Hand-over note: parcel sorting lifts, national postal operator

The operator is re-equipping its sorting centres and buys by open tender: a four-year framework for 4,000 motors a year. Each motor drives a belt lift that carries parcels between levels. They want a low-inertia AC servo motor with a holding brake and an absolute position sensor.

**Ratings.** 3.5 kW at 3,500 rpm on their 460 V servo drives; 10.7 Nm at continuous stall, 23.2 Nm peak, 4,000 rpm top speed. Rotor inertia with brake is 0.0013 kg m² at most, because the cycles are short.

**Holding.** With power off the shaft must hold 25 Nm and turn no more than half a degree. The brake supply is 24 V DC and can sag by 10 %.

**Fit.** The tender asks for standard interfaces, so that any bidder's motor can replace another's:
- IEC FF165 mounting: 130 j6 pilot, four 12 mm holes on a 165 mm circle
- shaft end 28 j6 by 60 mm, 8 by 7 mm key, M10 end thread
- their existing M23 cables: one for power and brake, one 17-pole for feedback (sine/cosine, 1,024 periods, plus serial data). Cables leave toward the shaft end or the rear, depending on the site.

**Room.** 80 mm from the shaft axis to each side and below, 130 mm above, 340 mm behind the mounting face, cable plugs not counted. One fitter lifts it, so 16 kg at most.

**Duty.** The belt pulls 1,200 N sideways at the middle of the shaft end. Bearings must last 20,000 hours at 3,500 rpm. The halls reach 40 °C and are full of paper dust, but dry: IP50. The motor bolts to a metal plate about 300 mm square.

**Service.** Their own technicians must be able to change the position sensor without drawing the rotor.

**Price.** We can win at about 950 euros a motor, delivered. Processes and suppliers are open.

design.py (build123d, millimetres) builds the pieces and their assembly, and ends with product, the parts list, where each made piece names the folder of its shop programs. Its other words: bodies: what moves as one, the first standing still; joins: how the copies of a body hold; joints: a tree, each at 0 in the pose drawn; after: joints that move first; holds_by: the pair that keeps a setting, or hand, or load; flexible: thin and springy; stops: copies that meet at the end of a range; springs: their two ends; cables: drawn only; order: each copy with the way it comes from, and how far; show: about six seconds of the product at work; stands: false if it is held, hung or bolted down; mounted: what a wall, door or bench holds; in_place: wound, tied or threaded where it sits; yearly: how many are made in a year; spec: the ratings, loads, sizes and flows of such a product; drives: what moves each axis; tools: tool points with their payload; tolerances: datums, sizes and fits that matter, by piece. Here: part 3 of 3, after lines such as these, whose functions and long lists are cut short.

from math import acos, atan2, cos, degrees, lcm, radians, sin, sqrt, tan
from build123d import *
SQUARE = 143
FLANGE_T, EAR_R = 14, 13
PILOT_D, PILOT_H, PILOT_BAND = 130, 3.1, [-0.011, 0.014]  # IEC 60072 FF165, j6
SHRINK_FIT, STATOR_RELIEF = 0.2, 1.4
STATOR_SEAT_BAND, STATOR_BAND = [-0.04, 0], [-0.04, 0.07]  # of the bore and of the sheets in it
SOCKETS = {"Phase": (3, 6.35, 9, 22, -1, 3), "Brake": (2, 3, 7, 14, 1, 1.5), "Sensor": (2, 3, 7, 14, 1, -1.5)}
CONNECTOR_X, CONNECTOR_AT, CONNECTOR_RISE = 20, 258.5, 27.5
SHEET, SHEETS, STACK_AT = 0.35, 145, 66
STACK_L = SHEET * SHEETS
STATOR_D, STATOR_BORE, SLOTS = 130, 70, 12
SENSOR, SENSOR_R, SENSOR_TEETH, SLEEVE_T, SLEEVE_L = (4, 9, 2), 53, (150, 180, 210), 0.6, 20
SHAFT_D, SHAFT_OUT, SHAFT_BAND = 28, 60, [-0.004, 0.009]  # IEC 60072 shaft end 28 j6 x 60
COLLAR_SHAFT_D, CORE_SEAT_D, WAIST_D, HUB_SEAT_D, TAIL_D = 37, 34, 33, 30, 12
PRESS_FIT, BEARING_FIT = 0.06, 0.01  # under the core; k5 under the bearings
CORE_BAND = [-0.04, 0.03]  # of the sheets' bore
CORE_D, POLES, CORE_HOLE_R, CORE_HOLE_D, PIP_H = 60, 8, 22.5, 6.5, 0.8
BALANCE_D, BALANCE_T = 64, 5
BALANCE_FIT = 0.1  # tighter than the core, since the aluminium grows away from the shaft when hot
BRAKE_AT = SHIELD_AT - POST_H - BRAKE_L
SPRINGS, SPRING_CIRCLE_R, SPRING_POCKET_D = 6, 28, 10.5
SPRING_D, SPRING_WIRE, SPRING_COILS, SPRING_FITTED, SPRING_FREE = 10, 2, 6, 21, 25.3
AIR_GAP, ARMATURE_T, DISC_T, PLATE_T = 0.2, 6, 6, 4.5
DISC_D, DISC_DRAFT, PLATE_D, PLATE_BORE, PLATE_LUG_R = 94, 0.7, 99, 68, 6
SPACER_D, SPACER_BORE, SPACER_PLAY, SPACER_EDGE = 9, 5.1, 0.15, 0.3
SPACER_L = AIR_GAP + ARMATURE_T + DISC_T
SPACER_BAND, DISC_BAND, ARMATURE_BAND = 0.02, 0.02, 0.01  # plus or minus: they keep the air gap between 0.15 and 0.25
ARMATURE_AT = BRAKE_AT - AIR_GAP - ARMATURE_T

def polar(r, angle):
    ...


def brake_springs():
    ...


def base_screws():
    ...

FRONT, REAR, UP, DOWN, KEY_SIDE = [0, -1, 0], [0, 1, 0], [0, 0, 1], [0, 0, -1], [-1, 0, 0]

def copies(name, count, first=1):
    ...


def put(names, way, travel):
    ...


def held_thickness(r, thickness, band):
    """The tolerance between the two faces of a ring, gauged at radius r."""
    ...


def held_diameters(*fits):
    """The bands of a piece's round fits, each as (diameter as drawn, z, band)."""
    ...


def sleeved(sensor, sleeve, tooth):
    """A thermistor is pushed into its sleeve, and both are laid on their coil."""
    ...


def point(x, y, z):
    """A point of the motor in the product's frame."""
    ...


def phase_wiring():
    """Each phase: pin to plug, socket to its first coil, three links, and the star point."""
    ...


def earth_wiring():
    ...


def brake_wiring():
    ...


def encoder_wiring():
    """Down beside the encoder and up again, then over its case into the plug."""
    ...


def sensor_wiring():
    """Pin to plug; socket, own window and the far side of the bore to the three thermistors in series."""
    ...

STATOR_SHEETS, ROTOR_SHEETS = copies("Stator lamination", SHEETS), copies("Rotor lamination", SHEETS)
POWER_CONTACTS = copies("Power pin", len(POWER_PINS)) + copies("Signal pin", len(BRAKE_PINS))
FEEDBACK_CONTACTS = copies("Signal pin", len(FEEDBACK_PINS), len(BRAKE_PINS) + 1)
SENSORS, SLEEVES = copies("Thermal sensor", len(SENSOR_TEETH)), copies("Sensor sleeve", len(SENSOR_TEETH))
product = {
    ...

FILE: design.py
    "joints": [
        {"name": "shaft", "type": "hinge", "on": "frame", "moves": "rotor", "at": point(0, 0, 0), "axis": REAR, "after": {"brake release": AIR_GAP}},
        {"name": "brake release", "type": "slide", "on": "frame", "moves": "armature", "at": point(0, 0, ARMATURE_AT), "axis": REAR, "range": [0, AIR_GAP]},
        {"name": "power swivel", "type": "hinge", "on": "frame", "moves": "power elbow", "at": [-CONNECTOR_X, CONNECTOR_AT, SQUARE], "axis": UP, "range": [-180, 0],
         "holds_by": ["Connector base-1", "Connector elbow-1"]},
        {"name": "feedback swivel", "type": "hinge", "on": "frame", "moves": "feedback elbow", "at": [CONNECTOR_X, CONNECTOR_AT, SQUARE], "axis": UP, "range": [0, 180],
         "holds_by": ["Connector base-2", "Connector elbow-2"]},
    ],
    "stops": [{"joint": "brake release", "at": 0, "between": ["Armature-1", "Friction disc-1"]},
              {"joint": "brake release", "at": AIR_GAP, "between": ["Armature-1", "Brake body-1"]}],
    "springs": [{"copy": name, "from": ["armature", point(*xy, BRAKE_AT - AIR_GAP)], "to": ["frame", point(*xy, BRAKE_AT - AIR_GAP + SPRING_FITTED)]}
                for name, xy in zip(copies("Brake spring", SPRINGS), brake_springs())],
    # Every rail comes from the servo drive, which also holds safe torque-off and the brake's relay.
    # The drive also holds the fuses and the overcurrent trip.
    # 3 x 460 V, 8.3 A rms at stall, 20 A rms at peak torque: power pins U, V, W, three 1.5 mm2 leads, the phase plug and socket, four coils in series a phase, star point.
    # Earth: the fourth power pin, a 1.5 mm2 lead, the lug on the shield's bare face.
    # 24 V, 1.3 A: two small pins of the power connector, a 0.35 mm2 pair, the brake plug and socket, the brake coil.
    # 9 V, 0.1 A: feedback pins 11 and 12 to the encoder's plug; sine, cosine and data return on pins 1 to 6.
    # Thermistor input of the drive: feedback pins 13 and 14, a double-insulated pair, the sensor plug and socket, three thermistors in series.
    "cables": phase_wiring() + earth_wiring() + brake_wiring() + encoder_wiring() + sensor_wiring(),
    "drives": [{"joint": "shaft", "by": ["Coil-1", "Magnet-1"], "rated": 10.7, "peak": 23.2, "speed": 4000 * 6, "brake": True}],
    "tools": [{"on": "Shaft-1", "at": point(0, 0, -SHAFT_OUT / 2), "payload_kg": 5}],
    # Every screw but the earth screw goes in with thread locker, which is not listed among the joins
    "order": [
        put("Housing-1", UP, 10),
        {"group": "stator", "steps": [
            *[put(sheet, REAR, 5) for sheet in STATOR_SHEETS],
            put("End insulator-1", FRONT, 10), put("End insulator-2", REAR, 10), put(copies("Slot liner", SLOTS), REAR, 75),
            {"put": copies("Coil", SLOTS), "in_place": "wound"}, put(copies("Slot wedge", SLOTS), REAR, 80),
            *[step for sensor, sleeve, tooth in zip(SENSORS, SLEEVES, SENSOR_TEETH) for step in sleeved(sensor, sleeve, tooth)]]},
        # the stator goes in with its leads at the top; it needs no finer clocking, since the encoder is aligned to the winding later
        put("@stator", FRONT, 125), {"put": ["Potting-1"], "in_place": "poured"}, put("Dowel-1", FRONT, 12), put("Dowel-2", REAR, 12),
        {"group": "rotor", "steps": [
            put("Shaft-1", UP, 10), put("Balance ring-1", REAR, 185),
            {"group": "core", "steps": [put(sheet, REAR, 5) for sheet in ROTOR_SHEETS]},
            put("@core", REAR, 180), put("Balance ring-2", REAR, 130),
            *[put(magnet, [-polar(1, 360 / POLES * k)[0], 0, polar(1, 360 / POLES * k)[1]], 15) for k, magnet in enumerate(copies("Magnet", 2 * POLES))],
            {"put": ["Rotor band-1"], "in_place": "wound"},
            {"group": "flange", "steps": [
                put("Front flange-1", UP, 10), put(["Front bearing inner ring-1", "Front bearing outer ring-1", "Front bearing seals-1"], FRONT, 40),
                put("Bore ring-1", FRONT, 20), put("Body O-ring-1", REAR, 25)]},
            put("@flange", FRONT, 100), put("Shaft ring-1", FRONT, 75), put("Hub key-1", KEY_SIDE, 10)]},
        put("@rotor", FRONT, 235), put(copies("Flange screw", 8), FRONT, 30),
        put("Brake hub-1", REAR, 85), put("Shaft ring-2", REAR, 65),
        {"group": "brake", "steps": [
            put("Brake body-1", UP, 10), put("Brake coil-1", FRONT, 25), put(copies("Brake spring", SPRINGS), FRONT, 25), put("Armature-1", FRONT, 10),
            put(copies("Brake spacer", 3), FRONT, 15), put("Friction disc-1", FRONT, 10), put("Counter plate-1", FRONT, 10), put(copies("Plate screw", 3), FRONT, 30),
            put("Dowel-3", REAR, 12)]},
        # the brake, with its disc centred, is dowelled and screwed to the shield on the bench
        {"group": "shield", "steps": [
            put("Rear shield-1", UP, 10), put("Grommet-1", REAR, 10), put("Sensor grommet-1", REAR, 10), put("Body O-ring-2", FRONT, 25),
            put("@brake", FRONT, 10), put(copies("Brake screw", 3), REAR, 40)]},
        # the sockets go through the windows first; a guide sleeve on the shaft's tail centres the rotor, which is turned until the hub finds the disc's teeth
        put("@shield", REAR, 80), put(copies("Shield screw", 4), REAR, 20),
        put(["Rear bearing inner ring-1", "Rear bearing outer ring-1", "Rear bearing seals-1"], REAR, 35),
        put("Wave spring-1", REAR, 15), put("Spring shim-1", REAR, 12), put("Rear ring-1", REAR, 10),
        put([f"{kind} socket-1" for kind in SOCKETS], REAR, 10), put(copies("Socket screw", len(SOCKETS)), REAR, 15),
        put(["Encoder case-1", "Encoder shaft-1", "Encoder coupling-1"], REAR, 15), put("Encoder screw-1", REAR, 55), put(copies("Coupling screw", 2), REAR, 45),
        put("Encoder cap-1", REAR, 10),
        {"group": "cover", "steps": [
            put("Rear cover-1", UP, 10), put(copies("Connector O-ring", 2), UP, 5),
            *[put([f"Connector {part}-{k}" for part in ("base", "elbow", "barrel")], UP, 10) for k in (1, 2)],
            # the elbow is swung to 45 and to 135 degrees, and the screws go straight down, a diagonal pair at a time
            *[{"put": [screw], "path": [[0, 0, lift], [x / 2, 0, 0], [0, 0, 30]]} for name, lift in (("Connector screw", 9), ("Front connector screw", 15))
              for screw, (x, _) in zip(copies(name, 4), 2 * base_screws()[::2])],
            # the pins come crimped to their pigtails, which are fed in through the barrel and then take their plugs and the earth lug
            {"group": "power insert", "steps": [put("Power insert-1", UP, 10), put(POWER_CONTACTS, REAR, 25)]}, put("@power insert", FRONT, 30),
            {"group": "feedback insert", "steps": [put("Feedback insert-1", UP, 10), put(FEEDBACK_CONTACTS, REAR, 25)]}, put("@feedback insert", FRONT, 30),
            put("Mouth seal-1", FRONT, 12), put(copies("Cable clip", 2), FRONT, 35), put(copies("Clip screw", 2), FRONT, 40), put("Cover gasket-1", FRONT, 5)]},
        # the cover is held aside on its pigtails while these go on
        put("Earth lug-1", REAR, 10), put("Earth washer-1", REAR, 10), put("Earth screw-1", REAR, 15),
        put(["Phase plug-1", "Sensor plug-1", "Encoder plug-1"], UP, 12), put("Brake plug-1", DOWN, 12),
        put("@cover", REAR, 70), put(copies("Cover screw", 4), REAR, 55),
        put("Output key-1", KEY_SIDE, 10), put("Rating label-1", KEY_SIDE, 5),
    ],
    "show": [{"move": {"brake release": AIR_GAP}, "seconds": 0.4}, {"move": {"shaft": 720}, "seconds": 2}, {"move": {"shaft": 540}, "seconds": 0.8},
             {"move": {"shaft": 0}, "seconds": 1.4}, {"move": {"brake release": 0}, "seconds": 0.4},
             {"move": {"power swivel": -180, "feedback swivel": 180}, "seconds": 1}, {"move": {"power swivel": 0, "feedback swivel": 0}, "seconds": 1}],
    "tolerances": {"Brake spacer": held_thickness((SPACER_BORE + SPACER_D) / 4, SPACER_L, SPACER_BAND),
                   "Friction disc": held_thickness((PLATE_BORE + DISC_D) / 4, DISC_T, DISC_BAND),
                   "Armature": held_thickness((PLATE_BORE + DISC_D) / 4, ARMATURE_T, ARMATURE_BAND),
                   "Housing": held_diameters((STATOR_D - SHRINK_FIT, STACK_AT + STACK_L / 2 - FLANGE_T, STATOR_SEAT_BAND)),
                   "Stator lamination": held_diameters((STATOR_D, SHEET / 2, STATOR_BAND)),
                   "Rotor lamination": held_diameters((CORE_SEAT_D - PRESS_FIT, SHEET / 2, CORE_BAND)),
                   "Balance ring": held_diameters((CORE_SEAT_D - BALANCE_FIT, BALANCE_T / 2, "H7")),
                   "Front flange": held_diameters((PILOT_D, -PILOT_H / 2, PILOT_BAND)),
                   "Shaft": held_diameters((SHAFT_D, -SHAFT_OUT / 2, SHAFT_BAND))},
    "stands": False,
    "mounted": ["Front flange-1"],
    "spec": {"grams": 13800, "volts": 460, "watts": 3500, "ip": 50, "size": [SQUARE, 344, 185], "mates": [["Front flange-1", "PCD 165"], ["Shaft-1", "M10"]],
             "loads": [{"on": "Shaft-1", "newtons": 1200, "way": [0, 0, -1], "at": point(0, 0, -SHAFT_OUT / 2)}, {"joint": "shaft", "newton_metres": 23.2}]},
}
